**Kick-off: search-and-drop drone**

A university rescue-drone team needs a multirotor that searches a field with its cameras and drops a small aid package beside the person it finds. It flies in competition, and students will crash it in training, so repair in the field matters as much as flying.

**Volume:** three aircraft a year, spares included.

**Flight**
- Carry 0.5 kg and release it on command.
- Fly for 30 minutes, at a mean 530 W from 22.2 V nominal.
- Take-off mass at most 6 kg; full thrust at least 2.5 times the weight.
- One stopped motor must not bring it down.

**Package:** up to 80 mm high, hung from a 4 mm cord loop, held through 3 g.

**Size**
- Turning blades stay inside a 1.2 m circle.
- Broken down, the body fits a 400 x 400 x 550 mm case, and no loose piece exceeds 400 mm.

**Handling**
- Landings on rough grass at 3 g.
- People will carry it hanging from one arm, with jolts to 3 g.
- A broken arm is replaced in the field with hand tools and no soldering.
- Battery power can be cut by hand.
- Dry weather, 5 to 30 °C. A weather cover is a separate job.

**Equipment the team already owns**
- Battery packs: 7.4 V, 12 Ah, 184 x 68 x 20 mm, 533 g.
- Autopilot on a 94 x 44 mm carrier.
- Computer on an 87 x 52 mm board, M3 holes at 79 x 36 mm.
- Two downward cameras: one on a 21 mm hole square, one 54 x 20 x 13 mm with an M3 thread.
- Satellite receiver with compass, 68 mm across. Keep it 200 mm from battery and motor leads.

**Cost:** a middling budget. Money should go into what flies and sees, not into tooling.

**Maker:** a small prototype workshop. It stocks no carbon fibre, and this volume pays for no moulds.

---

**What the loads come to**

I budget 4.81 kg ready to fly, cables and cover included, so 5.31 kg with the package. That weighs 52 N, and 156 N at 3 g. The package at 3 g pulls 0.5 x 9.81 x 3 = 15 N. Three of the team's packs in series give 22.2 V and 266 Wh, and weigh 1.6 kg.

**Eight rotors inside 1.2 m**

Four rotors would be simplest. In a 1.2 m circle they could be almost 500 mm across, but one stopped motor ends the flight. Eight 385 mm rotors in a flat ring need a circle of 1,390 mm even with their tips touching. A flat six needs 1,155 mm with no tip gap, and loses full yaw control when one motor stops.

I stack eight rotors in four coaxial pairs, 700 mm across the diagonal. The blades sweep 1,085 mm, with 110 mm between neighbouring discs and 82 mm between the layers. The two rotors of a pair turn opposite ways, so their torques oppose. The price is that the lower rotor works in the upper one's wake.

Each motor takes 380 W at its peak, 16 A from a nearly full battery. Lifting 37 N on one 385 mm disc takes 37^1.5 / √(2 x 1.225 x 0.116) = 420 W in ideal air. That is 55% of a pair's 760 W, which I take as the working efficiency. Four pairs then lift 148 N. A single motor at 55% still lifts about 23 N, against the 13 N its arm needs in hover.

**Arms that unplug**

A folding hinge would pack well, but a broken arm would still be wired to the frame. I make each arm a plug-in unit with its motors. An aluminium ferrule slides into a printed socket until its shoulder stands 22 mm deep. Two unequal dogs stop it turning and admit it one way up only. Two three-pole connectors meet as it goes home, so no motor wire crosses the joint. A split union nut holds it in.

With no carbon in stock, the tube is 6061-T6 aluminium, 16 mm with a 1.5 mm wall. At the ferrule's mouth the thrust gives 37 N x 215 mm = 8.0 N·m, or 35 MPa on a 227 mm³ section. The tube's own bending lifts the tip about 1 mm.

The socket's seat lies between the frame plates, where the bending belongs. About 9.3 N·m on a seat 20 mm wide and 20.5 mm long gives a peak pressure near 7 MPa, which PETG carries, as it yields at about 45. The threaded nose stands clear of the ferrule and takes only pull. Printed holes come out small, so the seat is bored after printing.

**A frame that is also the electronics box**

One thick plate would leave the boards exposed. Two 2.5 mm phenolic plates, 30 mm apart and tied by sockets and posts, have up to 127 times the bending stiffness of one 5 mm plate, if the ties don't give: 2 x 2.5 x 16.25² against 5³/12, per millimetre of width. The power board and both speed controllers sit between them, though the controllers' outer ends reach about 10 mm past the top plate. The plates are drilled and routed in one set-up.

The printed pieces are PETG. At three aircraft a year a mould is out of the question, and printing lets sockets, rails and catches be part of the piece. It asks for 45-degree flanks instead of flat overhangs, and for layers laid along the catches that bend. The bought motors sit on laminate plates, which keep their heat off the printed mounts.

**Standing over the package**

Two legs splay 15 degrees to skids 290 mm apart. The lowest piece of the release, the collar on its pin, is 92 mm above the ground, which leaves room for the 80 mm package. In a nose-down landing each skid takes 78 N at one end. On the 10 x 8 mm skid that is 78 N x 131 mm over 58 mm³, or 176 MPa. If one end takes everything it is 353 MPa, and 6061-T6 yields at about 240. The skids are therefore 7075-T6 tube, dearer but good for about 500 MPa. The 20 x 18 mm leg sees 12 N·m, or 57 MPa at its drilled section, and at worst twice that, 114 MPa, so 6061-T6 is enough there.

**Packs, cameras and hook**

The packs lie stacked in a drawer inside a printed bay under the frame, with 4 mm above them for swelling. Two carriages slide on rails beneath the bay. The cameras are toward the nose, and the hook is 101 mm behind the main one.

The hook is a 3 mm steel pin across a 5 mm fork. An open hook would be simpler, but a slack cord could jump off it. A servo swings an 8 mm crank through 70 degrees and draws the pin 9.2 mm. At a friction of 0.3 and the full 3 g load, the pin needs about 10 N: 4.5 N under the cord, as much in the posts, and a little more from tilting. The servo's rated 0.1 N·m gives at least 12.5 N.

**Compass on a mast**

The receiver stands on a 4 mm aluminium rod, its underside 224 mm above the highest battery lead. With about 60 g on top, the rod's 347 N/m gives a sway near 12 Hz.

**Current and cables**

Eight motors at 16 A draw 128 A, more than one 90 A-peak connector takes. Two main plugs side by side, each in its own socket, share it, and they are also the switch. With only one pulled the motors would still be live, so a red printed grip is bonded round both and draws them together. Each half of the power board feeds one four-channel controller through its own 80 A fuse. A blown fuse stops both front arms or both rear ones, and the aircraft would fall. So one controller must drive the four upper motors and the other the lower four, over longer phase wires; either set lifts 4 x 23 = 92 N. Six phase wires run inside each arm and loop into its open end through a rubber bush. A grommet and the deck's lips keep leads off the edges of the plates' openings.

**Building and mending it**

Sockets, boards, leg brackets and posts go on the bottom plate first. Sunk nuts hold the sockets while the frame is turned over. The bay and legs follow, then the top plate, deck, autopilot and mast. Finished arms plug in next, then the battery drawer and both carriages. The motors are tested bare. Then the main plugs are pulled, the propellers go on, and the plugs go back in last.

To change an arm, undo four M2 screws, take off the nut halves and pull. One arm also has a spare signal lead tied to it, and that tie is cut first. With their leads unplugged, the drawer comes out on two thumb screws and the carriages on thumb catches.

**Check against the brief**

- *Three a year:* met; no piece needs a mould.
- *0.5 kg, released on command:* met by calculation, 12.5 N against about 10 N at 3 g.
- *30 minutes at 530 W:* missed. 266 Wh / 530 W is 30 minutes only with the packs run flat; with a fifth kept back it is 24. With the package aboard, hover needs 352 W in ideal air, so at 55% the draw is nearer 640 W. Three more packs would make it 6.9 kg. Will the team accept about 20 minutes, or buy packs that store more per kilogram?
- *6 kg:* met on the budget, 5.31 kg.
- *Thrust 2.5 times weight:* 148 / 52 = 2.8 by estimate; to be tested.
- *One motor stopped:* missed if its fault blows the fuse, which stops four. Otherwise enough lift by estimate; control to be tested.
- *Package height and cord:* met; 92 mm of room and a 5 mm fork. One point is open: the collar hangs 2 mm below the fork's feet, so a broad package drawn up tight would press on it and load the pin. The feet must be made 3 mm longer before the carriage is printed; that still leaves 91 mm.
- *Package at 3 g:* the steel pin barely feels 15 N, as 15 N x 5 mm / 4 over 2.65 mm³ is 7 MPa against a yield above 200; the printed carriage and rails are to be tested.
- *1.2 m circle:* met, 1,085 mm.
- *Case:* met; the body is about 340 x 315 x 464 mm, and an arm with folded blades about 310 mm.
- *3 g landing:* the tubes hold, even if one skid end takes everything: 353 MPa against about 500. The printed brackets and tees are to be tested.
- *Hanging from one arm:* to be tested. A straight pull of 156 N puts only 1.3 MPa in the socket's nose, but the centre of mass lies below the arms, so the root is bent as well.
- *Arm change:* met, though the small M2 nuts are easy to lose in grass. The nut halves need pockets that keep them captive, which aren't drawn yet.
- *Power cut by hand:* met; one grip draws both plugs at once. How hard it has to be pulled is to be tested.
- *Dry weather, 5 to 30 °C:* black PETG in full sun beside warm motors is to be tested. The boards are unsealed until the cover exists.
- *Compass distance:* met, 224 mm. The mast's sway is to be tested.
- *Team's equipment:* met; every item has its seat.
- *Cost:* not costed; bought parts and workshop hours must be priced before anything is ordered.

One more risk is unsolved: only the packs' total voltage is watched in flight. They must be kept as a set and checked cell by cell before take-off. A weak cell could still run flat unseen, so every cell must be measured again before charging, and a pack with a flat one scrapped. That is too late to save the flight, so a cell monitor on the three balance ports must be added; the model has none yet.

**What comes next**

1. Work out the new motor wiring: six phase wires from the rear arms to the front controller and six the other way, past the power board and the leads that cross the frame. The model below still has each controller on its nearer arms, and its release waits for this, the longer fork feet, the nut pockets and the cell monitor.
2. Test control with one motor stopped, and on either set of four, tethered, before free flight.
3. Get the team's answer on flight time before the bay is printed.

design.py (build123d, millimetres) builds the pieces and their assembly, and ends with product, the parts list, where each made piece names the folder of its shop programs. Its other words: bodies: what moves as one, the first standing still; joins: how the copies of a body hold; joints: a tree, each at 0 in the pose drawn; stops: copies that meet at the end of a range; loops: pins that close a linkage; cables: drawn only; order: each copy with the way it comes from, and how far; show: about six seconds of the product at work; along: threaded on before the wire is fixed; yearly: how many are made in a year; spec: the ratings, loads, sizes and flows of such a product; drives: what moves each axis; tools: tool points with their payload; balances: it walks, flies, swims or balances. Part 1 of 3:

FILE: design.py
"""Coaxial X8 search-and-drop multirotor, without its canopy.

The arms lie along X and Y. The fuselage is turned 45 degrees: its own axes are U (aft), V and Z.
"""
from math import atan2, cos, degrees, hypot, radians, sin, sqrt, tan

from build123d import *


# ---- Layout
MOTOR_R = 350
ARM_Z = 215
BODY_TURN = 45
ARM_TURNS = (0, 90, 180, 270)
FRONT_ARMS = (180, 270)
M3_CLEAR, M2_CLEAR, INSERT_D, INSERT_L, PILOT_D = 3.4, 2.4, 4, 5, 1.8
BORE_PLAY, SLIDE_PLAY, LEAD_IN, LAYER = 0.2, 0.3, 0.5, 0.2

# ---- Centre frame
PLATE_T, PLATE_GAP = 2.5, 30
FLOOR_Z, ROOF_Z = ARM_Z - PLATE_GAP / 2, ARM_Z + PLATE_GAP / 2
UNDER_Z, TOP_Z = FLOOR_Z - PLATE_T, ROOF_Z + PLATE_T
PLATE_HALF, PLATE_WAIST, PLATE_TAB, PLATE_INNER_R = 89, 85, 36, 2
TONGUE_U, TONGUE_HALF = 101, 22
POST_U, POST_V = 19, 71
POST_ACROSS, POST_STUD, POST_TAPPED = 5, 8, 10  # M3 male-female standoff
WINDOW_AT, WINDOW_SIZE, WINDOW_R = (9, 5), (38, 70), 5
DECK_SLOTS = [((-17, -52), (9, 13), 1), ((15, -48), (28, 11), 5)]  # centre, size, corner
STUD_CLEAR = 3.6  # the top plate drops over twenty studs
LEAD_SLOT = ((2, 48), 54, 10)  # leads to the computer and the servo
TRIM_T, TRIM_LAP, DECK_LIP = 1, 1.5, 1.2  # a grommet and the deck's lips keep the leads off the plates' edges

# ---- Arm root
SOCKET_R, SOCKET_L, SOCKET_W, SOCKET_CORNER = 109, 41, 44, 5.5
SOCKET_BOLT_X, SOCKET_BOLT_Y = (-5.5, -34), 16.5
NUT_TRAP, NUT_TRAP_H = 5.7, 2.6  # a sunk nut holds each bolt and its socket until the top plate is on
DECK_SCREW_X = -26
NOSE_L, NOSE_BORE = 9, 20.6  # the nose stands clear of the ferrule
THREAD_D, THREAD_DEPTH, THREAD_LEAD, THREAD_PLAY = 26, 1, 6, 0.15  # two starts, 45 degree flanks
FERRULE_D, FERRULE_IN, FERRULE_OUT = 20, 22, 26
FLANGE_D, FLANGE_FROM, FLANGE_TO, SPIGOT_PLAY = 25, 9.4, 11, 0.06
DOG_W, DOG_L, DOG_Y = (7, 4), 8, 7.2  # unequal dogs: the arm can't twist, and goes in one way up only
MR30, MR30_NOSE, PHASE_PLUG_L, PHASE_JACK_L, PHASE_PITCH = (13.4, 5.2), (11, 3.4, 6), 13, 8, 3.5  # MR30 three-pole connector
PHASE_WINDOW, PHASE_Z = (13.6, 10.6, MR30[1] / 2), 2.65  # room for two of them
PIN_X, PIN_D, PIN_HOLE = 20, 3, 3.1
NUT_FROM, NUT_TO, NUT_D, NUT_RIB_D, NUT_RIBS, NUT_RIB_W = 1, 14.5, 30.3, 31.5, 4, 4
NUT_ROLL, NUT_GAP, LUG_R, LUG_T, LUG_SCREW_R, LUG_SCREW_PITCH = 45, 0.6, 24, 3.5, 20, 7
TUBE_D = 16
ARM_WALL, GEAR_WALL = 1.5, 1  # tube walls
BAND_L, BAND_T = 50, 0.3
BAND_R = {180: (170, 247), 270: (150, 248)}

# ---- Motor mount
SHELL_H, SHELL_GAP, SHELL_HALF, SHELL_BELLY = 12, 0.4, 24, 20
SHELL_EAR_X, SHELL_EAR_Y = 27.5, (8.5, 16.5)
SHELL_BOLT_X, SHELL_BOLT_Y = 23.5, 12
MOUNT_H = SHELL_H + PLATE_T
MOUNT_PIN_X, MOUNT_PIN_L = -17, 22  # a pin through the tube and both shells sets the shafts upright and keeps the mount on
MOTOR_PCD = 25  # motor face: four M3 on a 25 mm circle
TUBE_FROM = SOCKET_R - FERRULE_IN + PHASE_PLUG_L
BUSH_D, BUSH_L, BUSH_T = 11, 4, 1  # rubber bush where the motor leads enter the tube
TUBE_L = MOTOR_R + SHELL_HALF - BUSH_T - TUBE_FROM

# ---- Motor, from its mounting face
BELL_D, BELL_WALL, BELL_FROM, BELL_TO, MOTOR_H, BELL_BOSS_D, SPOKES, SPOKE_W = 44.4, 0.9, 4, 15, 21, 18, 7, 4
CORE_D, CORE_Z, CORE_H, YOKE_D, TEETH, TOOTH_W, POLES, AIR_GAP = 40, 7, 6, 23, 18, 1.8, 24, 0.25
BASE_T, BASE_HUB_D, SHAFT_D = 3.5, 13, 4
BEARING_D, BEARING_W, BEARING_Z = 9, 4, (2, 12)
OUTLET_X, OUTLET_Z, OUTLET_PITCH, PHASE_D = 20, 2, 2.5, 2.3

# ---- Folding propeller, from its seat
PROP_D, PIVOT_R, PIVOT_D, HUB_W, HUB_CHEEK, ROOT_T, ROOT_D, WASHER_T = 385, 16, 3, 11.5, 3, 4, 10, 0.5
HUB_H = 2 * HUB_CHEEK + ROOT_T + 2 * WASHER_T
HUB_END_D, HUB_CAP_W = 9.5, 12.5
PROP_SCREW_PITCH, PROP_GRIP, HUB_BLOCK = 12, 4, 10.5  # propeller seat: 4 mm pilot, two M3 at 12 mm
FOLD = 95
# radius, leading edge, trailing edge, their heights, thickness
BLADE_NECK = [(23, 5, -5, 0.3, -0.3, 3.2), (30, 7, -6.5, 0.9, -1.5, 3.4), (38, 9, -10.5, 1.6, -4, 3.4), (45, 9.8, -16, 2, -7, 3.2), (51, 10, -22, 2, -9, 3)]
BLADE_WING = [BLADE_NECK[-1], (75, 10, -19.5, 1.8, -5.7, 2.7), (105, 9.5, -16.5, 1.6, -3.4, 2.3), (140, 8.7, -13.7, 1.4, -1.8, 1.9), (165, 8, -11.7, 1.3, -1.1, 1.6), (180, 7.2, -10.5, 1.2, -0.8, 1.4)]
BLADE_TIP = [BLADE_WING[-1], (187, 5.3, -9.9, 1, -0.6, 1.2), (PROP_D / 2, 2.5, -9.5, 0.8, -0.5, 1)]
# arm, layer (1 upper, -1 lower), hand (1 anticlockwise from above), hub angle, swing of each blade
ROTORS = [(0, 1, 1, 95, (-24, -36)), (90, 1, -1, -20, (-17, -5)), (180, 1, 1, 178, (11, -11)), (270, 1, -1, -9, (-18, -22)),
          (0, -1, -1, -25, (-8, 7)), (90, -1, 1, 55, (-2, 8)), (180, -1, -1, 48, (66, 48)), (270, -1, 1, -22, (90, 84))]

# ---- Landing gear
SKID_V, SKID_Z, SKID_D, SKID_L, SPLAY = 145, 10, 10, 326, 15
LEG_D, LEG_FROM, LEG_L, SLEEVE_D, BRACKET_SLEEVE = 20, 8, 176, 25, 32
LEG_AXIS_L = (UNDER_Z - SKID_Z) / cos(radians(SPLAY))
LEG_TOP_V = SKID_V - LEG_AXIS_L * sin(radians(SPLAY))
LEG_BOLT_S = (25, LEG_AXIS_L - 26)
BRACKET_V, BRACKET_W, BRACKET_GRIP = 58, 22, 5
WING_U, WING_W, WING_H = 25, 22, 11  # wings that take the frame posts' bolts, so that both plates carry the leg
BRACKET_SCREWS = [(u, v) for u in (-6, 6) for v in (65, 79)]
TEE_L, TEE_D, TEE_H, TEE_BORE, TEE_BOLT_U, BOLT_FLAT = 46, 16, 35, 25, 14, 12
CAP_FROM, CAP_L = 146, 22
LEG_TAPE_AT, LEG_TAPE_L = 98, 36

# ---- Battery bay
BAY_HALF, BAY_W, BAY_Z, BAY_H, BAY_WALL, BAY_END = 95, 78, 123, 71, 2.5, 3
BAY_TOP = BAY_Z + BAY_H
BAY_WINDOW, BAR_W = (34, 60), 2.5
BAY_SLOT_Z, BAY_SLOT_U, BAY_SLOT_W, BAY_ROOF_SLOT_V = (133, 183), ((-88, -43), (-38, 38), (43, 88)), 4, 32
BAY_SCREW_U, BAY_SCREW_V, BAY_RIB_W, BAY_RIB_U, BAY_LEAD_IN = 41, 23, 8, 70, 1.2
ROOF_INSERT_L = 4  # short, so that a floor stays between the screw and the top pack
BAY_SCREWS = [(u * BAY_SCREW_U, v * BAY_SCREW_V) for u in (-1, 1) for v in (-1, 1)]
EAR_V, EAR_Z, EAR_D = 42, 160, 9
CASE_WALL, CASE_FLOOR, CASE_LID_T = 1.8, 2, 3
HANDLE_V, HANDLE_W, HANDLE_REACH, HANDLE_T = -8, 8, 25, 6
PACK = (184, 68, 20)  # the stack stands 4 mm under the bay's roof, so that it can swell
PACK_U, PACK_Z = BAY_HALF - PACK[0] / 2 - SLIDE_PLAY, BAY_Z + BAY_WALL + CASE_FLOOR
PACK_END, PACK_MID = PACK_U + PACK[0] / 2, [PACK_Z + (k + 0.5) * PACK[2] for k in range(3)]
IC5, IC5_PITCH, PACK_SOCKET_V, PACK_SOCKET_L, PACK_PLUG_L, BALANCE_V = (21, 10.5), 10, 20, 10, 16, -23  # IC5 two-pole connector
STRAP_W, STRAP_T, STRAP_U = 10, 0.8, (-62, 64)
RAIL_FROM, RAIL_STOP_L, RAIL_WALL, RAIL_LIP, RAIL_LIP_T = -88, 3, 2.7, 3, 2.3
COMPUTER_AT, COMPUTER_HOLES, COMPUTER_BOSS = (10, 158), (79, 36), 5

# ---- Payload release and cameras, from the top of their carriages
SLIDE_W, SLIDE_T = 44, 3
SLIDE_Z = BAY_Z - SLIDE_PLAY
HOOK_U, RELEASE_ENDS, CAMERA_U, CAMERA_ENDS = 40, (52, -14), -61, (-22, 37)  # each slide's catch end and leading end
CATCH_L, CATCH_T, CATCH_GAP, CATCH_PLAY, BARB, BARB_AT, BARB_L, TAB_L, TAB_H = 36, 5, 1.7, 0.3, 1.3, 3, 5, 8, 12  # about 6 N frees a catch
SERVO_U, SERVO_Z, SERVO_OFFSET, SERVO_HOLES, SERVO_FLANGE_V, HORN_V = 23.5, -12, 5.4, 27.7, 18.5, 6.5
CRANK, CRANK_SWING, CRANK_PIN_D, CRANK_PIN_L, HORN_T = 8, 35, 2, 12, 3
BOLT_D, BOLT_L, BOLT_TIP, BOLT_V, BOLT_Z = 3, 40, -6, -1, -23.8
COLLAR_D, COLLAR_L, COLLAR_BORE, COLLAR_EDGE, GROOVE_D, GROOVE_W = 14, 6, 3.1, 0.3, 4.6, 2.2
BOLT_TRAVEL, OVERTRAVEL = 2 * CRANK * sin(radians(CRANK_SWING)), 0.5
COLLAR_U = SERVO_U - BOLT_TRAVEL / 2 - COLLAR_L / 2
FORK_FROM, FORK_GAP, FORK_W, FORK_FOOT, POST_L = -10, 5, 14, 5, 7.5
GUIDE_TO, STOP_FROM, STOP_TO = COLLAR_U - OVERTRAVEL, COLLAR_U + COLLAR_L + BOLT_TRAVEL + OVERTRAVEL, 39
JACK_AT, JACK_SIZE, JACK_PLUG_L = (68, 150), (10, 4, 18), 9
CAMERA_HOLES, CAMERA_POST, ACTION_AT, ACTION_SIZE, ACTION_PAD = 21, 5, (24.5, 13), (20, 54, 13), 3
CUSHION, CUSHION_SINK, CUSHIONS = (8, 8, 2), 1.1, [(-16, 0), (31, -14), (31, 14)]  # foam, squeezed by 30 %, presses the cameras' slide on its rails

# ---- Boards
SPACER_L = 5
BOARD_Z = FLOOR_Z + SPACER_L
ESC_U, ESC_HOLES, ESC_SIZE, ESC_T = 77, 30.5, (45, 46), 1.6  # 30.5 mm M3 stack pattern
ESC_PAD_U, ESC_PAD_PITCH, ESC_PAD_V, ESC_FEED_U, PHASE_LANE_V = 68, 5.4, 21, 57.5, 27
# The power board's front half is its rear half turned round, as the front controller is.
PDB_SIZE, PDB_T, PDB_R, PDB_HOLES = (76, 72), 2, 3, (60, 62)
INLET_PLUS, INLET_MINUS, FEED_U, FEED_V, FEED_HOLE = (0, 4.5), (14, -10), 33, 7, 4.4  # the rear half's holes for heavy leads
POWER_PORT_V, AUX_PORT_V, PDB_PLUG_H = 26.5, 17, 10
AUX_PITCH, COMPUTER_WAYS, RAIL_WAYS = 2.5, 2, 3  # JST XA outlets; the servo rail's plug is too wide for the computer's 12 V
PLUG_AT, PLUG_TILT, PLUG_V, PLUG_L, POLE_PITCH, MAIN_LEAD_D = (119, 0, 209), 15, 21, 18, 11, 5
XT90 = [(-10.4, -5), (7.4, -5), (10.4, -2), (10.4, 2), (7.4, 5), (-10.4, 5)]  # section of an XT90 connector, minus at its bevelled end
XT90_FLANGE, XT90_HOLES, XT90_BACK, XT90_NOSE = (41, 16, 3), 32, 18, 9  # XT90E-M panel socket
GRIP_FROM, GRIP_SIZE = 7, (10, 68, 22)  # its long edges stand 3 mm past the sockets' flanges, for the fingers
HOLDER_FROM, HOLDER_V, HOLDER_T, HOLDER_H, HOLDER_SCREW_U = 77, (32, 42), 8, 16, 82

# ---- Deck
DECK_SIZE, DECK_T, DECK_R = (130, 124), 3, 4
DECK_Z = TOP_Z + DECK_T
TIE_SLOTS = [(37, 44), *[(u, v) for u in (37, 61) for v in (-10, 8, 26)]]
STRAP_SLOT = ((-43, -47), 20, 5)
TAPE_T = 1
CARRIER_AT, CARRIER_SIZE, CUBE_V, CUBE_SIZE, CUBE_SINK = (-35, 9), (44, 94, 16), -3, (38, 38, 22), 4
CARRIER_TOP = DECK_Z + TAPE_T + CARRIER_SIZE[2]
SIGNAL_PLUG, PLUG_SINK = (15, 4.5, 6), 3.5
SIGNAL_PLUGS = [(u, v) for u in (-9, 9) for v in (22, 30, 38)]
POWER_PLUG, POWER_PLUGS = (14, 5.5, 8), [(u, -27) for u in (-8, 8)]  # CLIK-Mate, 6 ways at 2 mm
# Servo header, 16 columns at 2.54 mm: RC in, S.BUS out, MAIN 8 to 1, AUX 6 to 1
SERVO_PLUG, HEADER_PLUG, SERVO_PLUG_Z = (10, 14, 8), (2.5, 14, 8), 3.5
HEADER_U = {use: (column - 7.5) * 2.54 for use, column in dict(receiver=0, front=3.5, rear=7.5, release=12, rail=15).items()}
HEADER_PLUGS = {"receiver": HEADER_PLUG, "front": SERVO_PLUG, "rear": SERVO_PLUG, "release": HEADER_PLUG, "rail": HEADER_PLUG}
CASE_SCREW_V, CASE_SCREW_Z, CASE_SCREW_D, CASE_SCREW_T = 40, 6, 4, 0.8
MAST_AT, MAST_D, MAST_SCREWS, FOOT_T, FOOT_H, FOOT_D = (43, -44), 4, 19, 3, 22, 11
HEAD_Z, HEAD_H, HEAD_D, GPS_D, GPS_H = 424, 24, 30, 68, 15
LIGHT_W, LIGHT_R = 10, 24
MAST_L = HEAD_Z + HEAD_H - 4 - DECK_Z - FOOT_T
STRIP_AT, STRIP_SIZE = (-76, -2), (15, 104, 0.3)
RADIO_AT, RADIO_SIZE, RECEIVER_AT, RECEIVER_SIZE = (0, 68), (24, 40, 10), (0, -61), (24, 13, 5)
WHIP_AT, WHIP_D = (3, -99), 1.4
PLUG_TIE_R, TAIL_TIE_R, ARM_TIE_R, ARM_TIE_W, ARM_TIE_T = 170, 212, 240, 4.8, 1.2
SPARE_PLUG, SPARE_PLUG_AT = (7, 4, 6), (-19, 67, 271)
ARM_PLUG_AT = (PLUG_TIE_R - SPARE_PLUG[2] / 2, 0, (TUBE_D + SPARE_PLUG[1]) / 2)

LOW = (Align.CENTER, Align.CENTER, Align.MIN)
HIGH = (Align.CENTER, Align.CENTER, Align.MAX)
SIGNS = (1, -1)


def polar(r, angle):
    return r * cos(radians(angle)), r * sin(radians(angle))


def grid(size, at=(0, 0)):
    return [(at[0] + a * size[0] / 2, at[1] + b * size[1] / 2) for a in SIGNS for b in SIGNS]


def block(x, y, z, mode=Mode.ADD):
    """A box between two values on each axis, in the builder at hand."""
    (x0, x1), (y0, y1), (z0, z1) = sorted(x), sorted(y), sorted(z)
    add(Solid.make_box(x1 - x0, y1 - y0, z1 - z0, Plane((x0, y0, z0))), mode=mode)


def rod(d, start, way, length, mode=Mode.ADD):
    add(Solid.make_cylinder(d / 2, length, Plane(start, z_dir=way)), mode=mode)


def bore(d, mouth, way, depth, lead=LEAD_IN):
    """A hole with a lead-in at its mouth."""
    rod(d, mouth, way, depth, Mode.SUBTRACT)
    add(Solid.make_cone(d / 2 + lead, d / 2, lead, Plane(mouth, z_dir=way)), mode=Mode.SUBTRACT)


def outline(points, plane=Plane.XY):
    return plane * Face(Wire.make_polygon([(*p, 0) for p in points]))


def turned(profile, mode=Mode.ADD):
    """Revolves (radius, z) points about Z."""
    revolve(outline(profile, Plane.XZ), Axis.Z, mode=mode)


# ================================================================ centre frame
SOCKET_BOLTS = [[polar(hypot(SOCKET_R + x, SOCKET_BOLT_Y), a - BODY_TURN + s * degrees(atan2(SOCKET_BOLT_Y, SOCKET_R + x))) for a in ARM_TURNS for s in SIGNS] for x in SOCKET_BOLT_X]
POSTS = grid((2 * POST_U, 2 * POST_V))
DECK_SCREWS = [polar(SOCKET_R + DECK_SCREW_X, a - BODY_TURN) for a in ARM_TURNS]
ESC_SCREWS = [p for s in SIGNS for p in grid((ESC_HOLES, ESC_HOLES), (s * ESC_U, 0))]
LEG_SCREWS = [(s * u, s * v) for s in SIGNS for u, v in BRACKET_SCREWS]
FRAME_HOLES = SOCKET_BOLTS[0] + SOCKET_BOLTS[1] + POSTS
TOP_HOLES = FRAME_HOLES + DECK_SCREWS
HOLDER_SCREWS = [(HOLDER_SCREW_U, s * sum(HOLDER_V) / 2) for s in SIGNS]
BOTTOM_HOLES = FRAME_HOLES + ESC_SCREWS + LEG_SCREWS + BAY_SCREWS + HOLDER_SCREWS + grid(PDB_HOLES)


def plate_outline(tongues):
    """A square with cut corners, a lobe at each arm and a tab on each side."""
    with BuildSketch() as sketch:
        Rectangle(2 * PLATE_WAIST, 2 * PLATE_WAIST)
        Rectangle(2 * (SOCKET_R - SOCKET_CORNER), 2 * (SOCKET_R - SOCKET_CORNER), rotation=BODY_TURN, mode=Mode.INTERSECT)
        with PolarLocations(SOCKET_R - SOCKET_CORNER, 4, BODY_TURN):
            SlotOverall(SOCKET_W, 2 * SOCKET_CORNER, rotation=90)
        step = PLATE_HALF - PLATE_WAIST
        with PolarLocations(0, 4):
            Polygon((PLATE_WAIST, -PLATE_TAB - 1.5 * step), (PLATE_HALF, -PLATE_TAB), (PLATE_HALF, PLATE_TAB), (PLATE_WAIST, PLATE_TAB + 1.5 * step), align=None)
        if tongues:
            flare = TONGUE_HALF + (TONGUE_U - PLATE_HALF) * 2 / 3
            with PolarLocations(0, 2):
                Polygon((PLATE_HALF, -flare), (TONGUE_U, -TONGUE_HALF), (TONGUE_U, TONGUE_HALF), (PLATE_HALF, flare), align=None)
        corners = [v for v in sketch.vertices() if (v.X + v.Y) ** 2 < 2 * (SOCKET_R - 4) ** 2 and (v.X - v.Y) ** 2 < 2 * (SOCKET_R - 4) ** 2]
        fillet(corners, PLATE_INNER_R)
    return sketch.sketch


def deck_openings(grow=0):
    with BuildSketch() as sketch:
        for at, (length, width), corner in [(WINDOW_AT, WINDOW_SIZE, WINDOW_R), *DECK_SLOTS]:
            with Locations(at):
                RectangleRounded(length + 2 * grow, width + 2 * grow, corner + grow)
    return sketch.sketch


def lead_slot(grow=0):
    at, length, width = LEAD_SLOT
    with BuildSketch() as sketch:
        with Locations(at):
            SlotOverall(length + 2 * grow, width + 2 * grow)
    return sketch.sketch


def make_top_plate():
    with BuildPart() as plate:
        extrude(plate_outline(False), PLATE_T)
        extrude(deck_openings(DECK_LIP + SLIDE_PLAY), PLATE_T, mode=Mode.SUBTRACT)
        with Locations(*TOP_HOLES):
            Hole(STUD_CLEAR / 2)
    return plate.part


def make_bottom_plate():
    with BuildPart() as plate:
        extrude(plate_outline(True), PLATE_T)
        extrude(lead_slot(TRIM_T), PLATE_T, mode=Mode.SUBTRACT)
        with Locations(*BOTTOM_HOLES):
            Hole(M3_CLEAR / 2)
    return plate.part


def make_frame_post():
    """Screwed on from below; its stud takes a nut on the top plate."""
    with BuildPart() as post:
        with BuildSketch():
            RegularPolygon(POST_ACROSS / 2, 6, major_radius=False)
        extrude(amount=PLATE_GAP)
        rod(3, (0, 0, PLATE_GAP), (0, 0, 1), POST_STUD)
        chamfer(edges().sort_by(Axis.Z)[-1], 0.4)
        rod(3, (0, 0, 0), (0, 0, 1), POST_TAPPED, Mode.SUBTRACT)
    return post.part


def make_slot_grommet():
    """About the middle plane of the plate."""
    with BuildPart() as grommet:
        extrude(lead_slot(TRIM_T + TRIM_LAP), PLATE_T / 2 + TRIM_T, both=True)
        extrude(lead_slot(TRIM_T + TRIM_LAP), PLATE_T / 2, both=True, mode=Mode.SUBTRACT)
        extrude(lead_slot(TRIM_T), PLATE_T / 2, both=True)
        extrude(lead_slot(), PLATE_T / 2 + TRIM_T, both=True, mode=Mode.SUBTRACT)
    return grommet.part


# ================================================================ arm root: X runs outward from the socket's face
def thread_body(play, roll, length):
    """The two-start thread of the socket's nose, along X."""
    crest, root = THREAD_D / 2 + play, THREAD_D / 2 - THREAD_DEPTH + play
    flank = 360 * THREAD_DEPTH / THREAD_LEAD
    flat, edges = 90 - flank, []
    for a in (roll, roll + 180):
        for r0, r1, a0, a1 in ((crest, crest, 0, flat), (crest, root, flat, 90), (root, root, 90, 90 + flat), (root, crest, 90 + flat, 180)):
            points = [Vector(0, *polar(r0 + (r1 - r0) * k / 6, a + a0 + (a1 - a0) * k / 6)) for k in range(7)]
            edges.append(Edge.make_three_point_arc(*points[::3]) if r0 == r1 else Edge.make_spline(points))
    return Solid.extrude_linear_with_rotation(Face(Wire(edges)), (0, 0, 0), (length, 0, 0), 360 * length / THREAD_LEAD)


SOCKET_HOLES = [(x, s * SOCKET_BOLT_Y) for x in SOCKET_BOLT_X for s in SIGNS]


def make_arm_socket():
    """The seat lies in the block, between the plates, and is bored after printing. It takes the arm's bending; the nose takes only the nut's pull."""
    floor = Plane.YZ.offset(-FERRULE_IN)
    with BuildPart() as socket:
        with BuildSketch():
            with Locations((-SOCKET_L / 2, 0)):
                Rectangle(SOCKET_L, SOCKET_W)
            fillet(vertices().group_by(Axis.X)[-1], SOCKET_CORNER)
            chamfer(vertices().group_by(Axis.X)[0], 2)
        extrude(amount=PLATE_GAP / 2, both=True)
        add(thread_body(0, 0, NOSE_L))
        seat, relief, nose = FERRULE_D / 2, FERRULE_D / 2 + BORE_PLAY, NOSE_BORE / 2
        revolve(outline([(-FERRULE_IN, 0), (-FERRULE_IN, relief), (1 - FERRULE_IN, relief), (1 - FERRULE_IN, seat), (-LEAD_IN, seat), (0, nose),
                         (NOSE_L - 0.4, nose), (NOSE_L, nose + 0.4), (NOSE_L, 0)]), Axis.X, mode=Mode.SUBTRACT)
        for s, width in zip(SIGNS, DOG_W):
            half = (width + BORE_PLAY) / 2
            flank = [(-FERRULE_IN, half + LEAD_IN), (-FERRULE_IN - LEAD_IN, half), (-FERRULE_IN - DOG_L - LEAD_IN, half)]
            extrude(outline(flank + [(x, -z) for x, z in flank[::-1]], Plane.XZ.offset(-s * (DOG_Y - 3))), relief - DOG_Y + 3, dir=(0, s, 0), mode=Mode.SUBTRACT)
        with BuildSketch(floor):
            RectangleRounded(*PHASE_WINDOW)
        extrude(amount=-PHASE_JACK_L, mode=Mode.SUBTRACT)
        with BuildSketch(floor):
            RectangleRounded(PHASE_WINDOW[0] - 2.6, PHASE_WINDOW[1] - 2, 1.5)
        extrude(amount=-SOCKET_L, mode=Mode.SUBTRACT)
        with Locations(*SOCKET_HOLES):
            Hole(M3_CLEAR / 2)
        with BuildSketch(Plane.XY.offset(PLATE_GAP / 2)):
            with Locations(*SOCKET_HOLES):
                RegularPolygon(NUT_TRAP / 2, 6, major_radius=False)
        extrude(amount=-NUT_TRAP_H, mode=Mode.SUBTRACT)
        rod(INSERT_D, (DECK_SCREW_X, 0, PLATE_GAP / 2), (0, 0, -1), INSERT_L + 1.2, Mode.SUBTRACT)
    return socket.part


def make_arm_ferrule():
    """Its shoulder stands on the seat's floor. The dogs find their grooves 2 mm before the two plugs in its end wall meet their jacks."""
    r, spigot, inner = FERRULE_D / 2, (FERRULE_D - SPIGOT_PLAY) / 2, (TUBE_D + BORE_PLAY) / 2
    tip, wall = -FERRULE_IN - DOG_L, PHASE_PLUG_L - FERRULE_IN
    with BuildPart() as ferrule:
        revolve(outline([(tip, 0), (tip, spigot - LEAD_IN), (tip + LEAD_IN, spigot), (FLANGE_FROM, spigot), (FLANGE_FROM, FLANGE_D / 2), (FLANGE_TO, FLANGE_D / 2), (FLANGE_TO, r),
                         (FERRULE_OUT - LEAD_IN, r), (FERRULE_OUT, r - LEAD_IN), (FERRULE_OUT, inner + LEAD_IN), (FERRULE_OUT - LEAD_IN, inner), (wall, inner), (wall, 0)]), Axis.X)
        with BuildSketch(Plane.YZ.offset(tip)):
            Circle(FERRULE_D)
            for s, width in zip(SIGNS, DOG_W):
                with Locations((s * (DOG_Y + r / 2), 0)):
                    Rectangle(r, width, mode=Mode.SUBTRACT)
        extrude(amount=DOG_L, mode=Mode.SUBTRACT)
        with BuildSketch(Plane.YZ.offset(-FERRULE_IN)):
            RectangleRounded(*PHASE_WINDOW)
        extrude(amount=PHASE_PLUG_L, mode=Mode.SUBTRACT)
        rod(PIN_HOLE, (PIN_X, *polar(-FERRULE_D, NUT_ROLL)), (0, *polar(1, NUT_ROLL)), 2 * FERRULE_D, Mode.SUBTRACT)
    return ferrule.part


def keyed(length, width):
    """A connector's section: round at one end and square at the other, so that it fits one way."""
    with BuildSketch() as sketch:
        SlotOverall(length, width)
        Rectangle(length / 2, width, align=(Align.MIN, Align.CENTER))
    return sketch.sketch


def make_phase_plug():
    """From its mating face, along X."""
    with BuildPart() as plug:
        with BuildSketch(Plane.YZ):
            SlotOverall(*MR30)
        extrude(amount=PHASE_PLUG_L)
        extrude(Plane.YZ * keyed(MR30_NOSE[0] + 0.1, MR30_NOSE[1] + 0.1), MR30_NOSE[2] + LEAD_IN, mode=Mode.SUBTRACT)
    return plug.part


def make_phase_jack():
    """The live half, with shrouded contacts."""
    with BuildPart() as jack:
        with BuildSketch(Plane.YZ):
            SlotOverall(*MR30)
        extrude(amount=-PHASE_JACK_L)
        extrude(Plane.YZ * keyed(*MR30_NOSE[:2]), MR30_NOSE[2])
        chamfer(faces().sort_by(Axis.X)[-1].edges(), LEAD_IN)
    return jack.part


LUG_SCREWS = [((NUT_FROM + NUT_TO) / 2 + x, z) for x, z in grid((LUG_SCREW_PITCH, 2 * LUG_SCREW_R))]


def make_arm_nut_half():
    """Half of the union nut that draws the ferrule home by its flange. The lug screws draw two of them shut on the thread, which locks it."""
    length, seat, lip = NUT_TO - NUT_FROM, FLANGE_TO, FERRULE_D / 2 + SLIDE_PLAY
    with BuildPart() as nut:
        with BuildSketch(Plane.YZ.offset(NUT_FROM)):
            Circle(NUT_RIB_D / 2)
            with PolarLocations(NUT_RIB_D / 2, 2 * NUT_RIBS + 2, 0):
                Rectangle(NUT_RIB_D - NUT_D, NUT_RIB_W, mode=Mode.SUBTRACT)
            RectangleRounded(2 * LUG_T + NUT_GAP, 2 * LUG_R, 1)
            split(bisect_by=Plane.YZ.offset(NUT_GAP / 2))
        extrude(amount=length)
        add(thread_body(THREAD_PLAY, -NUT_ROLL, NOSE_L - 0.5), mode=Mode.SUBTRACT)
        room = THREAD_D / 2 + 2 * THREAD_PLAY
        revolve(outline([(NOSE_L - 2.5, 0), (NOSE_L - 2.5, room - 1.5), (NOSE_L - 1, room), (seat, room), (seat, lip), (NUT_TO, lip), (NUT_TO, 0)]), Axis.X, mode=Mode.SUBTRACT)
        for s in SIGNS:  # the thread runs out toward the split
            extrude(outline([(0, s * room), (0, s * (room - 3)), (6, s * (room - 3)), (6, s * (room - 2.4))], Plane.YZ), NOSE_L - 0.5, dir=(1, 0, 0), mode=Mode.SUBTRACT)
        for x, z in LUG_SCREWS:
            rod(M2_CLEAR, (x, 0, z), (0, 1, 0), 2 * LUG_T, Mode.SUBTRACT)
    return nut.part


def drilled_tube(d, wall, length, holes, hole_d):
    """Along X. holes: the place of each cross hole, and its angle from Y."""
    with BuildPart() as tube:
        with BuildSketch(Plane.YZ):
            Circle(d / 2)
            Circle(d / 2 - wall, mode=Mode.SUBTRACT)
        extrude(amount=length)
        for x, angle in holes:
            rod(hole_d, (x, *polar(-d, angle)), (0, *polar(1, angle)), 2 * d, Mode.SUBTRACT)
    return tube.part


ARM_HOLES = [(SOCKET_R + PIN_X - TUBE_FROM, 0), (MOTOR_R + MOUNT_PIN_X - TUBE_FROM, 90 - NUT_ROLL)]
LEG_HOLES = [(s - LEG_FROM, 0) for s in LEG_BOLT_S]
SKID_HOLES = [(SKID_L / 2 + s * TEE_BOLT_U, 0) for s in SIGNS]
TUBE_BOLT_HOLE = 3.2


def make_arm_tube():
    return drilled_tube(TUBE_D, ARM_WALL, TUBE_L, ARM_HOLES, PIN_HOLE)


def make_lead_bush():
    grip = 1.03 * (TUBE_D / 2 - ARM_WALL)
    with BuildPart() as bush:
        turned([(BUSH_D / 2, -BUSH_L), (grip - 0.4, -BUSH_L), (grip, 1 - BUSH_L), (grip, 0), (TUBE_D / 2 - 0.5, 0), (TUBE_D / 2 - 0.5, BUSH_T), (BUSH_D / 2 + 0.6, BUSH_T), (BUSH_D / 2, BUSH_T - 0.6)])
    return bush.part


def tape_wrap(d, length):
    """One turn round a tube that runs along X."""
    with BuildPart() as band:
        rod(d + 2 * BAND_T, (0, 0, 0), (1, 0, 0), length)
        rod(d + 0.04, (0, 0, 0), (1, 0, 0), length, Mode.SUBTRACT)
    return band.part


def make_arm_band():
    return tape_wrap(TUBE_D, BAND_L)


# ================================================================ motor mount and motor
MOTOR_SCREWS = [polar(MOTOR_PCD / 2, 45 + 90 * k) for k in range(4)]
SHELL_BOLTS = grid((2 * SHELL_BOLT_X, 2 * SHELL_BOLT_Y))


def mount_outline():
    """A belly under the motor, and a rounded ear for each bolt."""
    inner, outer = SHELL_EAR_Y
    quarter = [(SHELL_HALF, inner - 1.5), (SHELL_EAR_X, inner + 1), (SHELL_EAR_X, outer), (13, outer), (9.5, SHELL_BELLY)]
    half = quarter + [(-x, y) for x, y in quarter[::-1]]
    with BuildSketch() as sketch:
        Polygon(*half, *[(-x, -y) for x, y in half], align=None)
        fillet([v for v in vertices() if abs(v.X) > SHELL_HALF and abs(v.Y) > outer - 1], 3.5)
        fillet([v for v in vertices() if any(abs(abs(v.X) - x) + abs(abs(v.Y) - y) < 0.01 for x, y in quarter)], PLATE_INNER_R)
    return sketch.sketch


def make_motor_plate():
    """It carries the motor, keeps its heat off the shell, and spreads the load of screws and bolts."""
    with BuildPart() as plate:
        extrude(mount_outline(), PLATE_T)
        with Locations(*MOTOR_SCREWS, *SHELL_BOLTS):
            Hole(M3_CLEAR / 2)
        Hole(BEARING_D / 2)
    return plate.part


def make_mount_shell():
    """Two alike clamp the tube between the motor plates."""
    with BuildPart() as shell:
        extrude(Plane.XY.offset(SHELL_GAP / 2) * mount_outline(), SHELL_H - SHELL_GAP / 2)
        rod(TUBE_D, (-SHELL_EAR_X, 0, 0), (1, 0, 0), 2 * SHELL_EAR_X, Mode.SUBTRACT)
        with Locations(*SHELL_BOLTS):
            Hole(M3_CLEAR / 2)
        with Locations((MOUNT_PIN_X, 0)):
            Hole(PIN_HOLE / 2)
        for x, y in MOTOR_SCREWS:  # room for the heads of the motor's screws
            rod(6.2, (x, y, SHELL_H), (0, 0, -1), 3.6, Mode.SUBTRACT)
        Hole(BEARING_D / 2)
    return shell.part


def make_motor_base():
    top = BEARING_Z[1] + BEARING_W
    with BuildPart() as base:
        with BuildSketch():
            Circle(MOTOR_PCD / 2 + 4)
            Circle(MOTOR_PCD / 2 + 1.5, mode=Mode.SUBTRACT)
            for turn in (45, 135):
                Rectangle(MOTOR_PCD + 5, 6, rotation=turn)
            with Locations((OUTLET_X - 3, 0)):
                Rectangle(6, 8.5)
        extrude(amount=BASE_T)
        Cylinder(BASE_HUB_D / 2, top, align=LOW)
        Hole(BEARING_D / 2 - 0.6)
        rod(BEARING_D, (0, 0, 0), (0, 0, 1), BEARING_Z[0] + BEARING_W, Mode.SUBTRACT)
        rod(BEARING_D, (0, 0, top), (0, 0, -1), BEARING_W, Mode.SUBTRACT)
        with Locations(*MOTOR_SCREWS):
            Hole(1.5)
    return base.part


def make_motor_core():
    with BuildPart() as core:
        with BuildSketch(Plane.XY.offset(CORE_Z)):
            Circle(CORE_D / 2)
            Circle(CORE_D / 2 - 0.9, mode=Mode.SUBTRACT)
            with PolarLocations(CORE_D / 2, TEETH, 180 / TEETH):
                Rectangle(3, 1.6, mode=Mode.SUBTRACT)
            with PolarLocations((CORE_D + YOKE_D) / 4 - 0.5, TEETH):
                Rectangle((CORE_D - YOKE_D) / 2, TOOTH_W)
            Circle(YOKE_D / 2)
            Circle(BASE_HUB_D / 2, mode=Mode.SUBTRACT)
        extrude(amount=CORE_H)
    return core.part


def make_motor_winding():
    with BuildPart() as coil:
        with BuildSketch(Plane.YZ.offset(YOKE_D / 2 + 0.6)):
            with Locations((0, CORE_Z + CORE_H / 2)):
                SlotOverall(CORE_H + 4, 3.9, rotation=90)
                Rectangle(TOOTH_W, CORE_H, mode=Mode.SUBTRACT)
        extrude(amount=(CORE_D - YOKE_D) / 2 - 1.8)
    with BuildPart() as winding:
        turned([(13.5, CORE_Z - 2.6), (15.5, CORE_Z - 2.6), (15.5, CORE_Z - 1.2), (13.5, CORE_Z - 1.2)])
        with PolarLocations(0, TEETH):
            add(coil.part)
    return winding.part


def make_motor_bell():
    r, boss = BELL_D / 2, BELL_BOSS_D / 2
    with BuildPart() as spokes:
        turned([(boss - 1, MOTOR_H - 3.5), (r - BELL_WALL, BELL_TO - 0.2), (r - 0.4, BELL_TO - 0.2), (r - 0.4, BELL_TO + 0.6), (r - 3, BELL_TO + 2.2), (boss - 1, MOTOR_H - 1)])
        with BuildSketch():
            Circle(boss + 1)
            with PolarLocations(r / 2, SPOKES):
                Rectangle(r, SPOKE_W)
            fillet([v for v in vertices() if hypot(v.X, v.Y) < boss + 2], 2.5)
        extrude(amount=MOTOR_H, mode=Mode.INTERSECT)
    with BuildPart() as bell:
        turned([(r - BELL_WALL, BELL_FROM), (r, BELL_FROM), (r, BELL_TO - 0.5), (r - 0.6, BELL_TO + 0.3), (r - 2, BELL_TO + 0.3), (r - 2, BELL_TO - 1), (r - BELL_WALL, BELL_TO - 1)])
        turned([(SHAFT_D / 2, BEARING_Z[1] + BEARING_W), (2.8, BEARING_Z[1] + BEARING_W), (2.8, MOTOR_H - 4.5), (boss, MOTOR_H - 4.5), (boss, MOTOR_H), (SHAFT_D / 2, MOTOR_H)])
        add(spokes.part)
        with Locations(*[(s * PROP_SCREW_PITCH / 2, 0) for s in SIGNS]):
            Hole(1.5)
    return bell.part


def make_motor_magnets():
    outer, inner = BELL_D / 2 - BELL_WALL, CORE_D / 2 + AIR_GAP
    with BuildPart() as magnets:
        with BuildSketch(Plane.XY.offset(CORE_Z - 0.5)):
            Circle(outer)
            Circle(inner, mode=Mode.SUBTRACT)
            with PolarLocations(inner, POLES):
                Rectangle(1.4, 0.9, mode=Mode.SUBTRACT)
        extrude(amount=CORE_H + 1)
    return magnets.part


def make_motor_shaft():
    """With the clip that keeps the bell on."""
    r, z = SHAFT_D / 2, BEARING_Z[0]
    with BuildPart() as shaft:
        turned([(0, 0.4), (r, 0.4), (r, z - 0.6), (3.2, z - 0.6), (3.2, z), (r, z), (r, MOTOR_H + 2.1), (r - 0.4, MOTOR_H + 2.5), (0, MOTOR_H + 2.5)])
    return shaft.part


def ring(outer, inner, height):
    with BuildPart() as part:
        Cylinder(outer / 2, height, align=LOW)
        Hole(inner / 2)
    return part.part


def make_bearing_outer():
    return ring(BEARING_D, 5.7, BEARING_W)


def make_bearing_inner():
    return ring(5.6, SHAFT_D, BEARING_W)


# ================================================================ folding propeller
def hub_cheek(width):
    """Full width over the block, and tapering to a round end at each pivot."""
    with BuildSketch() as sketch:
        with Locations(*[(s * PIVOT_R, 0) for s in SIGNS]):
            Circle(HUB_END_D / 2)
        shoulder = polar(HUB_END_D / 2, 75)
        quarter = [(PIVOT_R + shoulder[0], shoulder[1]), (HUB_BLOCK, width / 2)]
        half = quarter + [(-x, y) for x, y in quarter[::-1]]
        Polygon(*half, *[(-x, -y) for x, y in half], align=None)
    return sketch.sketch


def make_propeller_hub():
    with BuildPart() as hub:
        extrude(hub_cheek(HUB_W), HUB_CHEEK)
        Box(2 * HUB_BLOCK, HUB_W, HUB_H - HUB_CHEEK, align=LOW)
        extrude(Plane.XY.offset(HUB_H - HUB_CHEEK) * hub_cheek(HUB_CAP_W), HUB_CHEEK)
        chamfer(faces().sort_by(Axis.Z)[-1].edges(), 0.6)
        for s in SIGNS:
            rod(PIVOT_D, (s * PIVOT_R, 0, 0), (0, 0, 1), HUB_H, Mode.SUBTRACT)
            rod(5.6, (s * PIVOT_R, 0, HUB_H), (0, 0, -1), 1.2, Mode.SUBTRACT)
            rod(3.2, (s * PROP_SCREW_PITCH / 2, 0, 0), (0, 0, 1), HUB_H, Mode.SUBTRACT)
            rod(5.9, (s * PROP_SCREW_PITCH / 2, 0, PROP_GRIP), (0, 0, 1), HUB_H, Mode.SUBTRACT)
        bore(SHAFT_D + 0.05, (0, 0, 0), (0, 0, 1), PROP_GRIP - 1, 0.3)
        with BuildSketch(Plane.XY.offset(HUB_H)):
            SlotOverall(25, 9)
        extrude(amount=-1, mode=Mode.SUBTRACT)
    return hub.part


def aerofoil(row, hand):
    r, lead, trail, high, low, thick = row
    nose, tail = Vector(r - PIVOT_R, hand * lead, high), Vector(r - PIVOT_R, hand * trail, low)
    swell = [(1, 0.08), (0.7, 0.62), (0.35, 1), (0.1, 0.76), (0.02, 0.38)]
    camber = lambda t: 0.12 * t * (1 - t) * (lead - trail) * min((r - BLADE_NECK[0][0]) / 20, 1)
    spot = lambda t, h: nose + (tail - nose) * t + Vector(0, 0, camber(t) + h * thick / 2)
    points = [spot(t, h) for t, h in swell] + [nose] + [spot(t, -h) for t, h in swell[::-1]]
    return Wire([Edge.make_spline(points, parameters=[0, 3, 6.5, 9, 10.2, 11, 11.8, 13, 15.5, 19, 22]), Edge.make_line(points[-1], points[0])])


def blade(hand):
    """About its pivot, pointing along X."""
    with BuildPart() as part:
        for rows in (BLADE_NECK, BLADE_WING, BLADE_TIP):
            add(Solid.make_loft([aerofoil(row, hand) for row in rows]))
        with BuildSketch():
            Circle(ROOT_D / 2)
            Polygon((0, -ROOT_D / 2), (8, -ROOT_D / 2 - 0.4), (18, -3), (18, 3), (8, ROOT_D / 2 + 0.4), (0, ROOT_D / 2), align=None)
            fillet(vertices().group_by(Axis.X)[-1], 2)
        extrude(amount=ROOT_T / 2, both=True)
        Hole(PIVOT_D / 2 + 0.04)
    return part.part


def make_blade_ccw():
    return blade(1)


def make_blade_cw():
    return blade(-1)


def make_blade_pivot():
    with BuildPart() as pivot:
        turned([(0, 0), (PIVOT_D / 2, 0), (PIVOT_D / 2, HUB_H - 1.2), (2.7, HUB_H - 1.2), (2.7, HUB_H), (2.2, HUB_H + 0.5), (0, HUB_H + 0.5)])
        hex_key(2, HUB_H + 0.5, 1.2)
    return pivot.part


def make_blade_washer():
    return ring(ROOT_D - 1, PIVOT_D + 0.1, WASHER_T)


# ================================================================ landing gear: the leg on the +V side
LEG_PLANE = Plane((0, LEG_TOP_V, UNDER_Z), x_dir=(1, 0, 0), z_dir=(0, sin(radians(SPLAY)), -cos(radians(SPLAY))))


def make_leg_bracket():
    """Its origin is where the leg's axis meets the plate."""
    way, reach = LEG_PLANE.z_dir, LEG_TOP_V - BRACKET_V
    with BuildPart() as bracket:
        rod(SLEEVE_D, way * -10, way, BRACKET_SLEEVE + 10)
        extrude(outline([(0, 0), (-reach, 0), (-reach, -BRACKET_GRIP - 1), (-2, -26), (6, -26)], Plane.YZ), BRACKET_W / 2, both=True)
        wing = [(WING_U, 0), (WING_U, -BRACKET_GRIP - 1), (BRACKET_W / 2, -WING_H)]
        extrude(outline(wing + [(-u, z) for u, z in wing[::-1]], Plane.XZ.offset(LEG_TOP_V - POST_V)), WING_W / 2, both=True)
        split(bisect_by=Plane.XY, keep=Keep.BOTTOM)
        bore(LEG_D + BORE_PLAY, way * BRACKET_SLEEVE, -way, BRACKET_SLEEVE - LEG_FROM)
        cross_bolt(way * LEG_BOLT_S[0], (1, 0, 0), BOLT_FLAT)
        for u, v in BRACKET_SCREWS + [(s * POST_U, POST_V) for s in SIGNS]:
            rod(M3_CLEAR, (u, v - LEG_TOP_V, 0), (0, 0, -1), BRACKET_SLEEVE, Mode.SUBTRACT)
            rod(6.2, (u, v - LEG_TOP_V, -BRACKET_GRIP), (0, 0, -1), BRACKET_SLEEVE, Mode.SUBTRACT)
    return bracket.part


def cross_bolt(centre, way, flat):
    """A clearance hole with a spot face on each side."""
    centre, way = Vector(centre), Vector(way)
    rod(M3_CLEAR, centre - way * 2 * flat, way, 4 * flat, Mode.SUBTRACT)
    for s in SIGNS:
        rod(7, centre + way * s * flat, way * s, 12, Mode.SUBTRACT)


def teardrop(d, flat, plane):
    """A circle with two 45 degree shoulders that run to a flat, so that it prints lying down."""
    side, s = d / 2 / sqrt(2), 1 if flat > 0 else -1
    with BuildSketch() as sketch:
        Circle(d / 2)
        Polygon(*[(side, s * side), (2 * side - abs(flat), flat), (abs(flat) - 2 * side, flat), (-side, s * side)][::s], align=None)
    return plane * sketch.sketch


TEE_FLAT = TEE_D / 2 - 0.5


def make_leg_tee():
    """The skid runs along X, the leg along Z."""
    with BuildPart() as tee:
        extrude(teardrop(TEE_D, 8, Plane.YZ), TEE_L / 2, both=True)
        turned([(0, 0), (TEE_D / 2 - 1, 0), (TEE_D / 2 - 1, 2), (SLEEVE_D / 2, 9), (SLEEVE_D / 2, TEE_H), (0, TEE_H)])
        extrude(outline([(-TEE_L / 2, 0), (TEE_L / 2, 0), (TEE_L / 2, 8), (SLEEVE_D / 2 - 2, 22), (2 - SLEEVE_D / 2, 22), (-TEE_L / 2, 8)], Plane.XZ), 3.3, both=True)
        bore(LEG_D + BORE_PLAY, (0, 0, TEE_H), (0, 0, -1), TEE_BORE)
        extrude(teardrop(SKID_D + BORE_PLAY, -5.4, Plane.YZ), TEE_L, both=True, mode=Mode.SUBTRACT)
        for s in SIGNS:
            bore(SKID_D, (s * TEE_L / 2, 0, 0), (-s, 0, 0), 1, 0.6)
            cross_bolt((s * TEE_BOLT_U, 0, 0), (0, 1, 0), TEE_FLAT)
        cross_bolt((0, 0, LEG_AXIS_L - LEG_BOLT_S[1]), (1, 0, 0), BOLT_FLAT)
    return tee.part


def make_leg():
    return drilled_tube(LEG_D, GEAR_WALL, LEG_L, LEG_HOLES, TUBE_BOLT_HOLE)


def make_leg_tape():
    return tape_wrap(LEG_D, LEG_TAPE_L)


def make_skid():
    return drilled_tube(SKID_D, GEAR_WALL, SKID_L, SKID_HOLES, TUBE_BOLT_HOLE)


def make_skid_cap():
    r, depth = 0.97 * SKID_D / 2, SKID_L / 2 - CAP_FROM
    with BuildPart() as cap:
        turned([(r, 0), (7.5, 0), (7.5, 4), (SKID_Z, 4), (SKID_Z, 12), (8, 12), (8, CAP_L), (0, CAP_L), (0, depth), (r, depth)])
        fillet(edges().filter_by(lambda e: e.geom_type == GeomType.CIRCLE and e.radius == SKID_Z), 1.2)
        fillet(edges().filter_by(GeomType.CIRCLE).sort_by(Axis.Z)[-1], 4)
    return cap.part


# ================================================================ battery bay, in the fuselage's frame
COMPUTER_SCREWS = grid(COMPUTER_HOLES, COMPUTER_AT)
COMPUTER_V = BAY_W / 2 + COMPUTER_BOSS
GROOVE_V, LIP_Z = SLIDE_W / 2 + SLIDE_PLAY, SLIDE_Z - SLIDE_T

# Each carriage: its catch end, its leading end, and the way it slides in.
SLIDES = [(HOOK_U + RELEASE_ENDS[0], HOOK_U + RELEASE_ENDS[1], -1), (CAMERA_U + CAMERA_ENDS[0], CAMERA_U + CAMERA_ENDS[1], 1)]


def rib(u, half, plane):
    """The section of a rib between the bay's roof and the plate, with 45 degree flanks."""
    foot = half + UNDER_Z - BAY_TOP
    return outline([(u - foot, BAY_TOP), (u + foot, BAY_TOP), (u + half, UNDER_Z), (u - half, UNDER_Z)], plane)


def make_battery_bay():
    half, mid, rail_z = BAY_W / 2, BAY_Z + BAY_H / 2, LIP_Z - RAIL_LIP_T
    with BuildPart() as bay:
        block((-BAY_HALF, BAY_HALF), (-half, half), (BAY_Z, BAY_TOP))
        for s in SIGNS:
            # two ribs along the roof, and two beams across it that carry the walls
            extrude(rib(0, BAY_RIB_U, Plane.XZ.offset(s * BAY_SCREW_V)), BAY_RIB_W / 2, both=True)
            extrude(rib(s * BAY_SCREW_U, BAY_RIB_W / 2, Plane.XZ), half, both=True)
            extrude(outline([(BAY_HALF, s * (half - 1)), (BAY_HALF, s * (EAR_V + EAR_D / 2)), (BAY_HALF - 9, s * (EAR_V + EAR_D / 2)), (BAY_HALF - 19, s * (half - 1))], Plane.XY.offset(EAR_Z)), EAR_D / 2, both=True)
            rod(INSERT_D, (BAY_HALF, s * EAR_V, EAR_Z), (-1, 0, 0), INSERT_L + 1.5, Mode.SUBTRACT)
            # rails: a wall, a lip with a lead-in, and a stop for each carriage
            extrude(outline([(RAIL_FROM - 7, BAY_Z), (BAY_HALF, BAY_Z), (BAY_HALF, rail_z), (RAIL_FROM, rail_z)], Plane.XZ.offset(-s * (GROOVE_V + RAIL_WALL / 2))), RAIL_WALL / 2, both=True)
            lip = s * (SLIDE_W / 2 - RAIL_LIP)
            extrude(outline([(RAIL_FROM, s * GROOVE_V), (RAIL_FROM + 5, lip), (BAY_HALF - 1, lip), (BAY_HALF, lip + s), (BAY_HALF, s * GROOVE_V)], Plane.XY.offset(rail_z)), RAIL_LIP_T, dir=(0, 0, 1))
            for _, end, way in SLIDES:
                block((end, end + way * RAIL_STOP_L), (lip, s * GROOVE_V), (LIP_Z, BAY_Z))
        for start, _, way in SLIDES:
            block((start + way * (BARB_AT - CATCH_PLAY), start + way * (BARB_AT + BARB_L + 1)), (-GROOVE_V, -GROOVE_V - RAIL_WALL), (LIP_Z, BAY_Z), Mode.SUBTRACT)
        for u, z in COMPUTER_SCREWS:
            extrude(outline([(u - 10, half), (u + 4, half), (u + 4, COMPUTER_V), (u - 4, COMPUTER_V)], Plane.XY.offset(z)), 4, both=True)
            rod(INSERT_D, (u, COMPUTER_V, z), (0, -1, 0), INSERT_L + 1, Mode.SUBTRACT)
        for u, v in BAY_SCREWS:
            rod(INSERT_D, (u, v, UNDER_Z), (0, 0, -1), ROOF_INSERT_L + 1, Mode.SUBTRACT)
        block((BAY_END - BAY_HALF, BAY_HALF), (BAY_WALL - half, half - BAY_WALL), (BAY_Z + BAY_WALL, BAY_TOP - BAY_WALL), Mode.SUBTRACT)
        mouth = faces().sort_by(Axis.X)[-1].inner_wires().sort_by(SortBy.LENGTH)[-1]
        chamfer(mouth.edges(), BAY_LEAD_IN)
        with BuildSketch(Plane.YZ.offset(-BAY_HALF)):
            with Locations((0, mid)):
                RectangleRounded(*BAY_WINDOW, 3)
                Rectangle(BAR_W + 0.5, 9, mode=Mode.SUBTRACT)
            for a in SIGNS:
                for b in SIGNS:
                    with Locations((a * 10, mid + b * (4 + 10 * tan(radians(32))))):
                        Rectangle(24, BAR_W, rotation=a * b * 32, mode=Mode.SUBTRACT)
        extrude(amount=BAY_END, mode=Mode.SUBTRACT)
        with BuildSketch(Plane.XZ):
            for start, end in BAY_SLOT_U:
                with Locations(*[((start + end) / 2, z) for z in BAY_SLOT_Z]):
                    SlotOverall(end - start, BAY_SLOT_W)
        slots = extrude(amount=half, both=True, mode=Mode.PRIVATE)
        add(slots, mode=Mode.SUBTRACT)
        with BuildSketch(Plane.XY.offset(BAY_TOP)):
            for start, end in BAY_SLOT_U:
                with Locations(*[((start + end) / 2, s * BAY_ROOF_SLOT_V) for s in SIGNS]):
                    SlotOverall(end - start, BAY_SLOT_W)
        extrude(amount=-BAY_WALL, mode=Mode.SUBTRACT)
    return bay.part


CASE_HALF, CASE_Z = BAY_W / 2 - BAY_WALL - SLIDE_PLAY, BAY_Z + BAY_WALL
CASE_TOP, CASE_FRONT = BAY_TOP - BAY_WALL - SLIDE_PLAY, BAY_END + SLIDE_PLAY - BAY_HALF


def make_pack_cassette():
    """An open lattice drawer for the three packs; its rear plate shuts the bay and has the handle."""
    mid, rear = (CASE_Z + CASE_TOP) / 2, BAY_HALF + CASE_LID_T
    with BuildPart() as case:
        block((CASE_FRONT, rear), (-CASE_HALF, CASE_HALF), (CASE_Z, CASE_TOP))
        chamfer(faces().sort_by(Axis.X)[0].edges().filter_by(Axis.Z), 1)
        ear = [(CASE_HALF, EAR_Z - 17), (EAR_V + EAR_D / 2, EAR_Z - 5), (EAR_V + EAR_D / 2, EAR_Z + 5), (CASE_HALF, EAR_Z + 17)]
        extrude(outline(ear + [(-v, z) for v, z in ear[::-1]], Plane.YZ.offset(BAY_HALF)), CASE_LID_T, dir=(1, 0, 0))
        block((CASE_FRONT + CASE_WALL, BAY_HALF), (CASE_WALL - CASE_HALF, CASE_HALF - CASE_WALL), (PACK_Z, CASE_TOP), Mode.SUBTRACT)
        with BuildSketch(Plane.XZ):  # side lattice
            with Locations((1, mid - 0.5)):
                with GridLocations(42, 0, 4, 1):
                    Polygon((-17, 0), (0, -20), (17, 0), (0, 20), align=None)
                with GridLocations(42, 0, 3, 1):
                    Polygon((-13, -20), (13, -20), (0, -4.5), align=None)
        extrude(amount=CASE_HALF, both=True, mode=Mode.SUBTRACT)
        with BuildSketch(Plane.YZ.offset(CASE_FRONT)):
            for s in SIGNS:
                with Locations((0, mid)):
                    for points in ([(13, -24), (30, -24), (13, -7)], [(13, 0), (29, -16), (29, 16)], [(13, 7), (22, 16), (13, 25)]):
                        Polygon(*[(s * v, z) for v, z in points][::s], align=None)
        extrude(amount=CASE_WALL, mode=Mode.SUBTRACT)
        with BuildSketch(Plane.YZ.offset(BAY_HALF)):  # ways for the packs' sockets and the balance plugs
            with Locations(*[(BALANCE_V, z) for z in PACK_MID]):
                RectangleRounded(11, 7, 2)
            with Locations((PACK_SOCKET_V, CASE_TOP)):
                RectangleRounded(IC5[0] + 2, 2 * (CASE_TOP - PACK_Z - 3), 2)
            with Locations(*[(s * EAR_V, EAR_Z) for s in SIGNS]):
                Circle(M3_CLEAR / 2)
        extrude(amount=CASE_LID_T, mode=Mode.SUBTRACT)
        with BuildSketch(Plane.XZ.offset(-HANDLE_V)):  # its legs rise at 45 degrees
            for inset, mode in ((0, Mode.ADD), (HANDLE_T, Mode.SUBTRACT)):
                root, reach = (CASE_TOP - CASE_Z) / 2 - inset * sqrt(2), HANDLE_REACH - inset
                Polygon((rear, mid - root), (rear + reach, mid - root + reach), (rear + reach, mid + root - reach), (rear, mid + root), align=None, mode=mode)
        extrude(amount=HANDLE_W / 2, both=True)
        for u in STRAP_U:  # each strap runs under the floor and up inside the walls
            outside, groove = PACK[1] / 2 + STRAP_T + BORE_PLAY, STRAP_W / 2 + BORE_PLAY
            block((u - groove, u + groove), (-outside, outside), (CASE_Z, CASE_Z + STRAP_T + LAYER), Mode.SUBTRACT)
            for s in SIGNS:
                block((u - groove - 2, u + groove + 2), (s * (PACK[1] / 2 - BORE_PLAY), s * outside), (CASE_Z, CASE_TOP), Mode.SUBTRACT)
    return case.part


PACK_MOUTH = Plane((PACK[0] / 2, PACK_SOCKET_V, PACK[2] / 2), x_dir=(0, 1, 0), z_dir=(1, 0, 0))
IC5_NOSE = (IC5[0] - 3, IC5[1] - 3)


def make_pack():
    """Both poles lie in one keyed, shrouded socket."""
    with BuildPart() as pack:
        Box(*PACK, align=LOW)
        fillet(edges().filter_by(Axis.X), 3)
        extrude(PACK_MOUTH * keyed(*IC5), PACK_SOCKET_L)
        extrude(PACK_MOUTH * keyed(IC5_NOSE[0] - 0.06, IC5_NOSE[1] - 0.06), PACK_SOCKET_L, mode=Mode.SUBTRACT)
        block((PACK[0] / 2 - 6, PACK[0] / 2), (BALANCE_V - 4, BALANCE_V + 4), (8, 12), Mode.SUBTRACT)
    return pack.part


def make_pack_plug():
    """From its mating face, along X."""
    with BuildPart() as plug:
        extrude(Plane.YZ * keyed(*IC5_NOSE), LEAD_IN - PACK_SOCKET_L)
        chamfer(faces().sort_by(Axis.X)[0].edges(), LEAD_IN)
        extrude(Plane.YZ * keyed(*IC5), PACK_PLUG_L)
    return plug.part


def make_pack_strap():
    """Round the three packs and the cassette's floor."""
    low, high = CASE_Z + STRAP_T + LAYER, PACK_Z + 3 * PACK[2]
    with BuildPart() as strap:
        with BuildSketch(Plane.YZ):
            for grow, mode in ((STRAP_T, Mode.ADD), (0, Mode.SUBTRACT)):
                with BuildSketch(Plane.XY, mode=mode):
                    with Locations((0, (low + high) / 2)):
                        Rectangle(PACK[1] + 2 * grow, high - low + 2 * grow)
                    fillet(vertices().group_by(Axis.Y)[-1], 3 + grow)
        extrude(amount=STRAP_W / 2, both=True)
    return strap.part
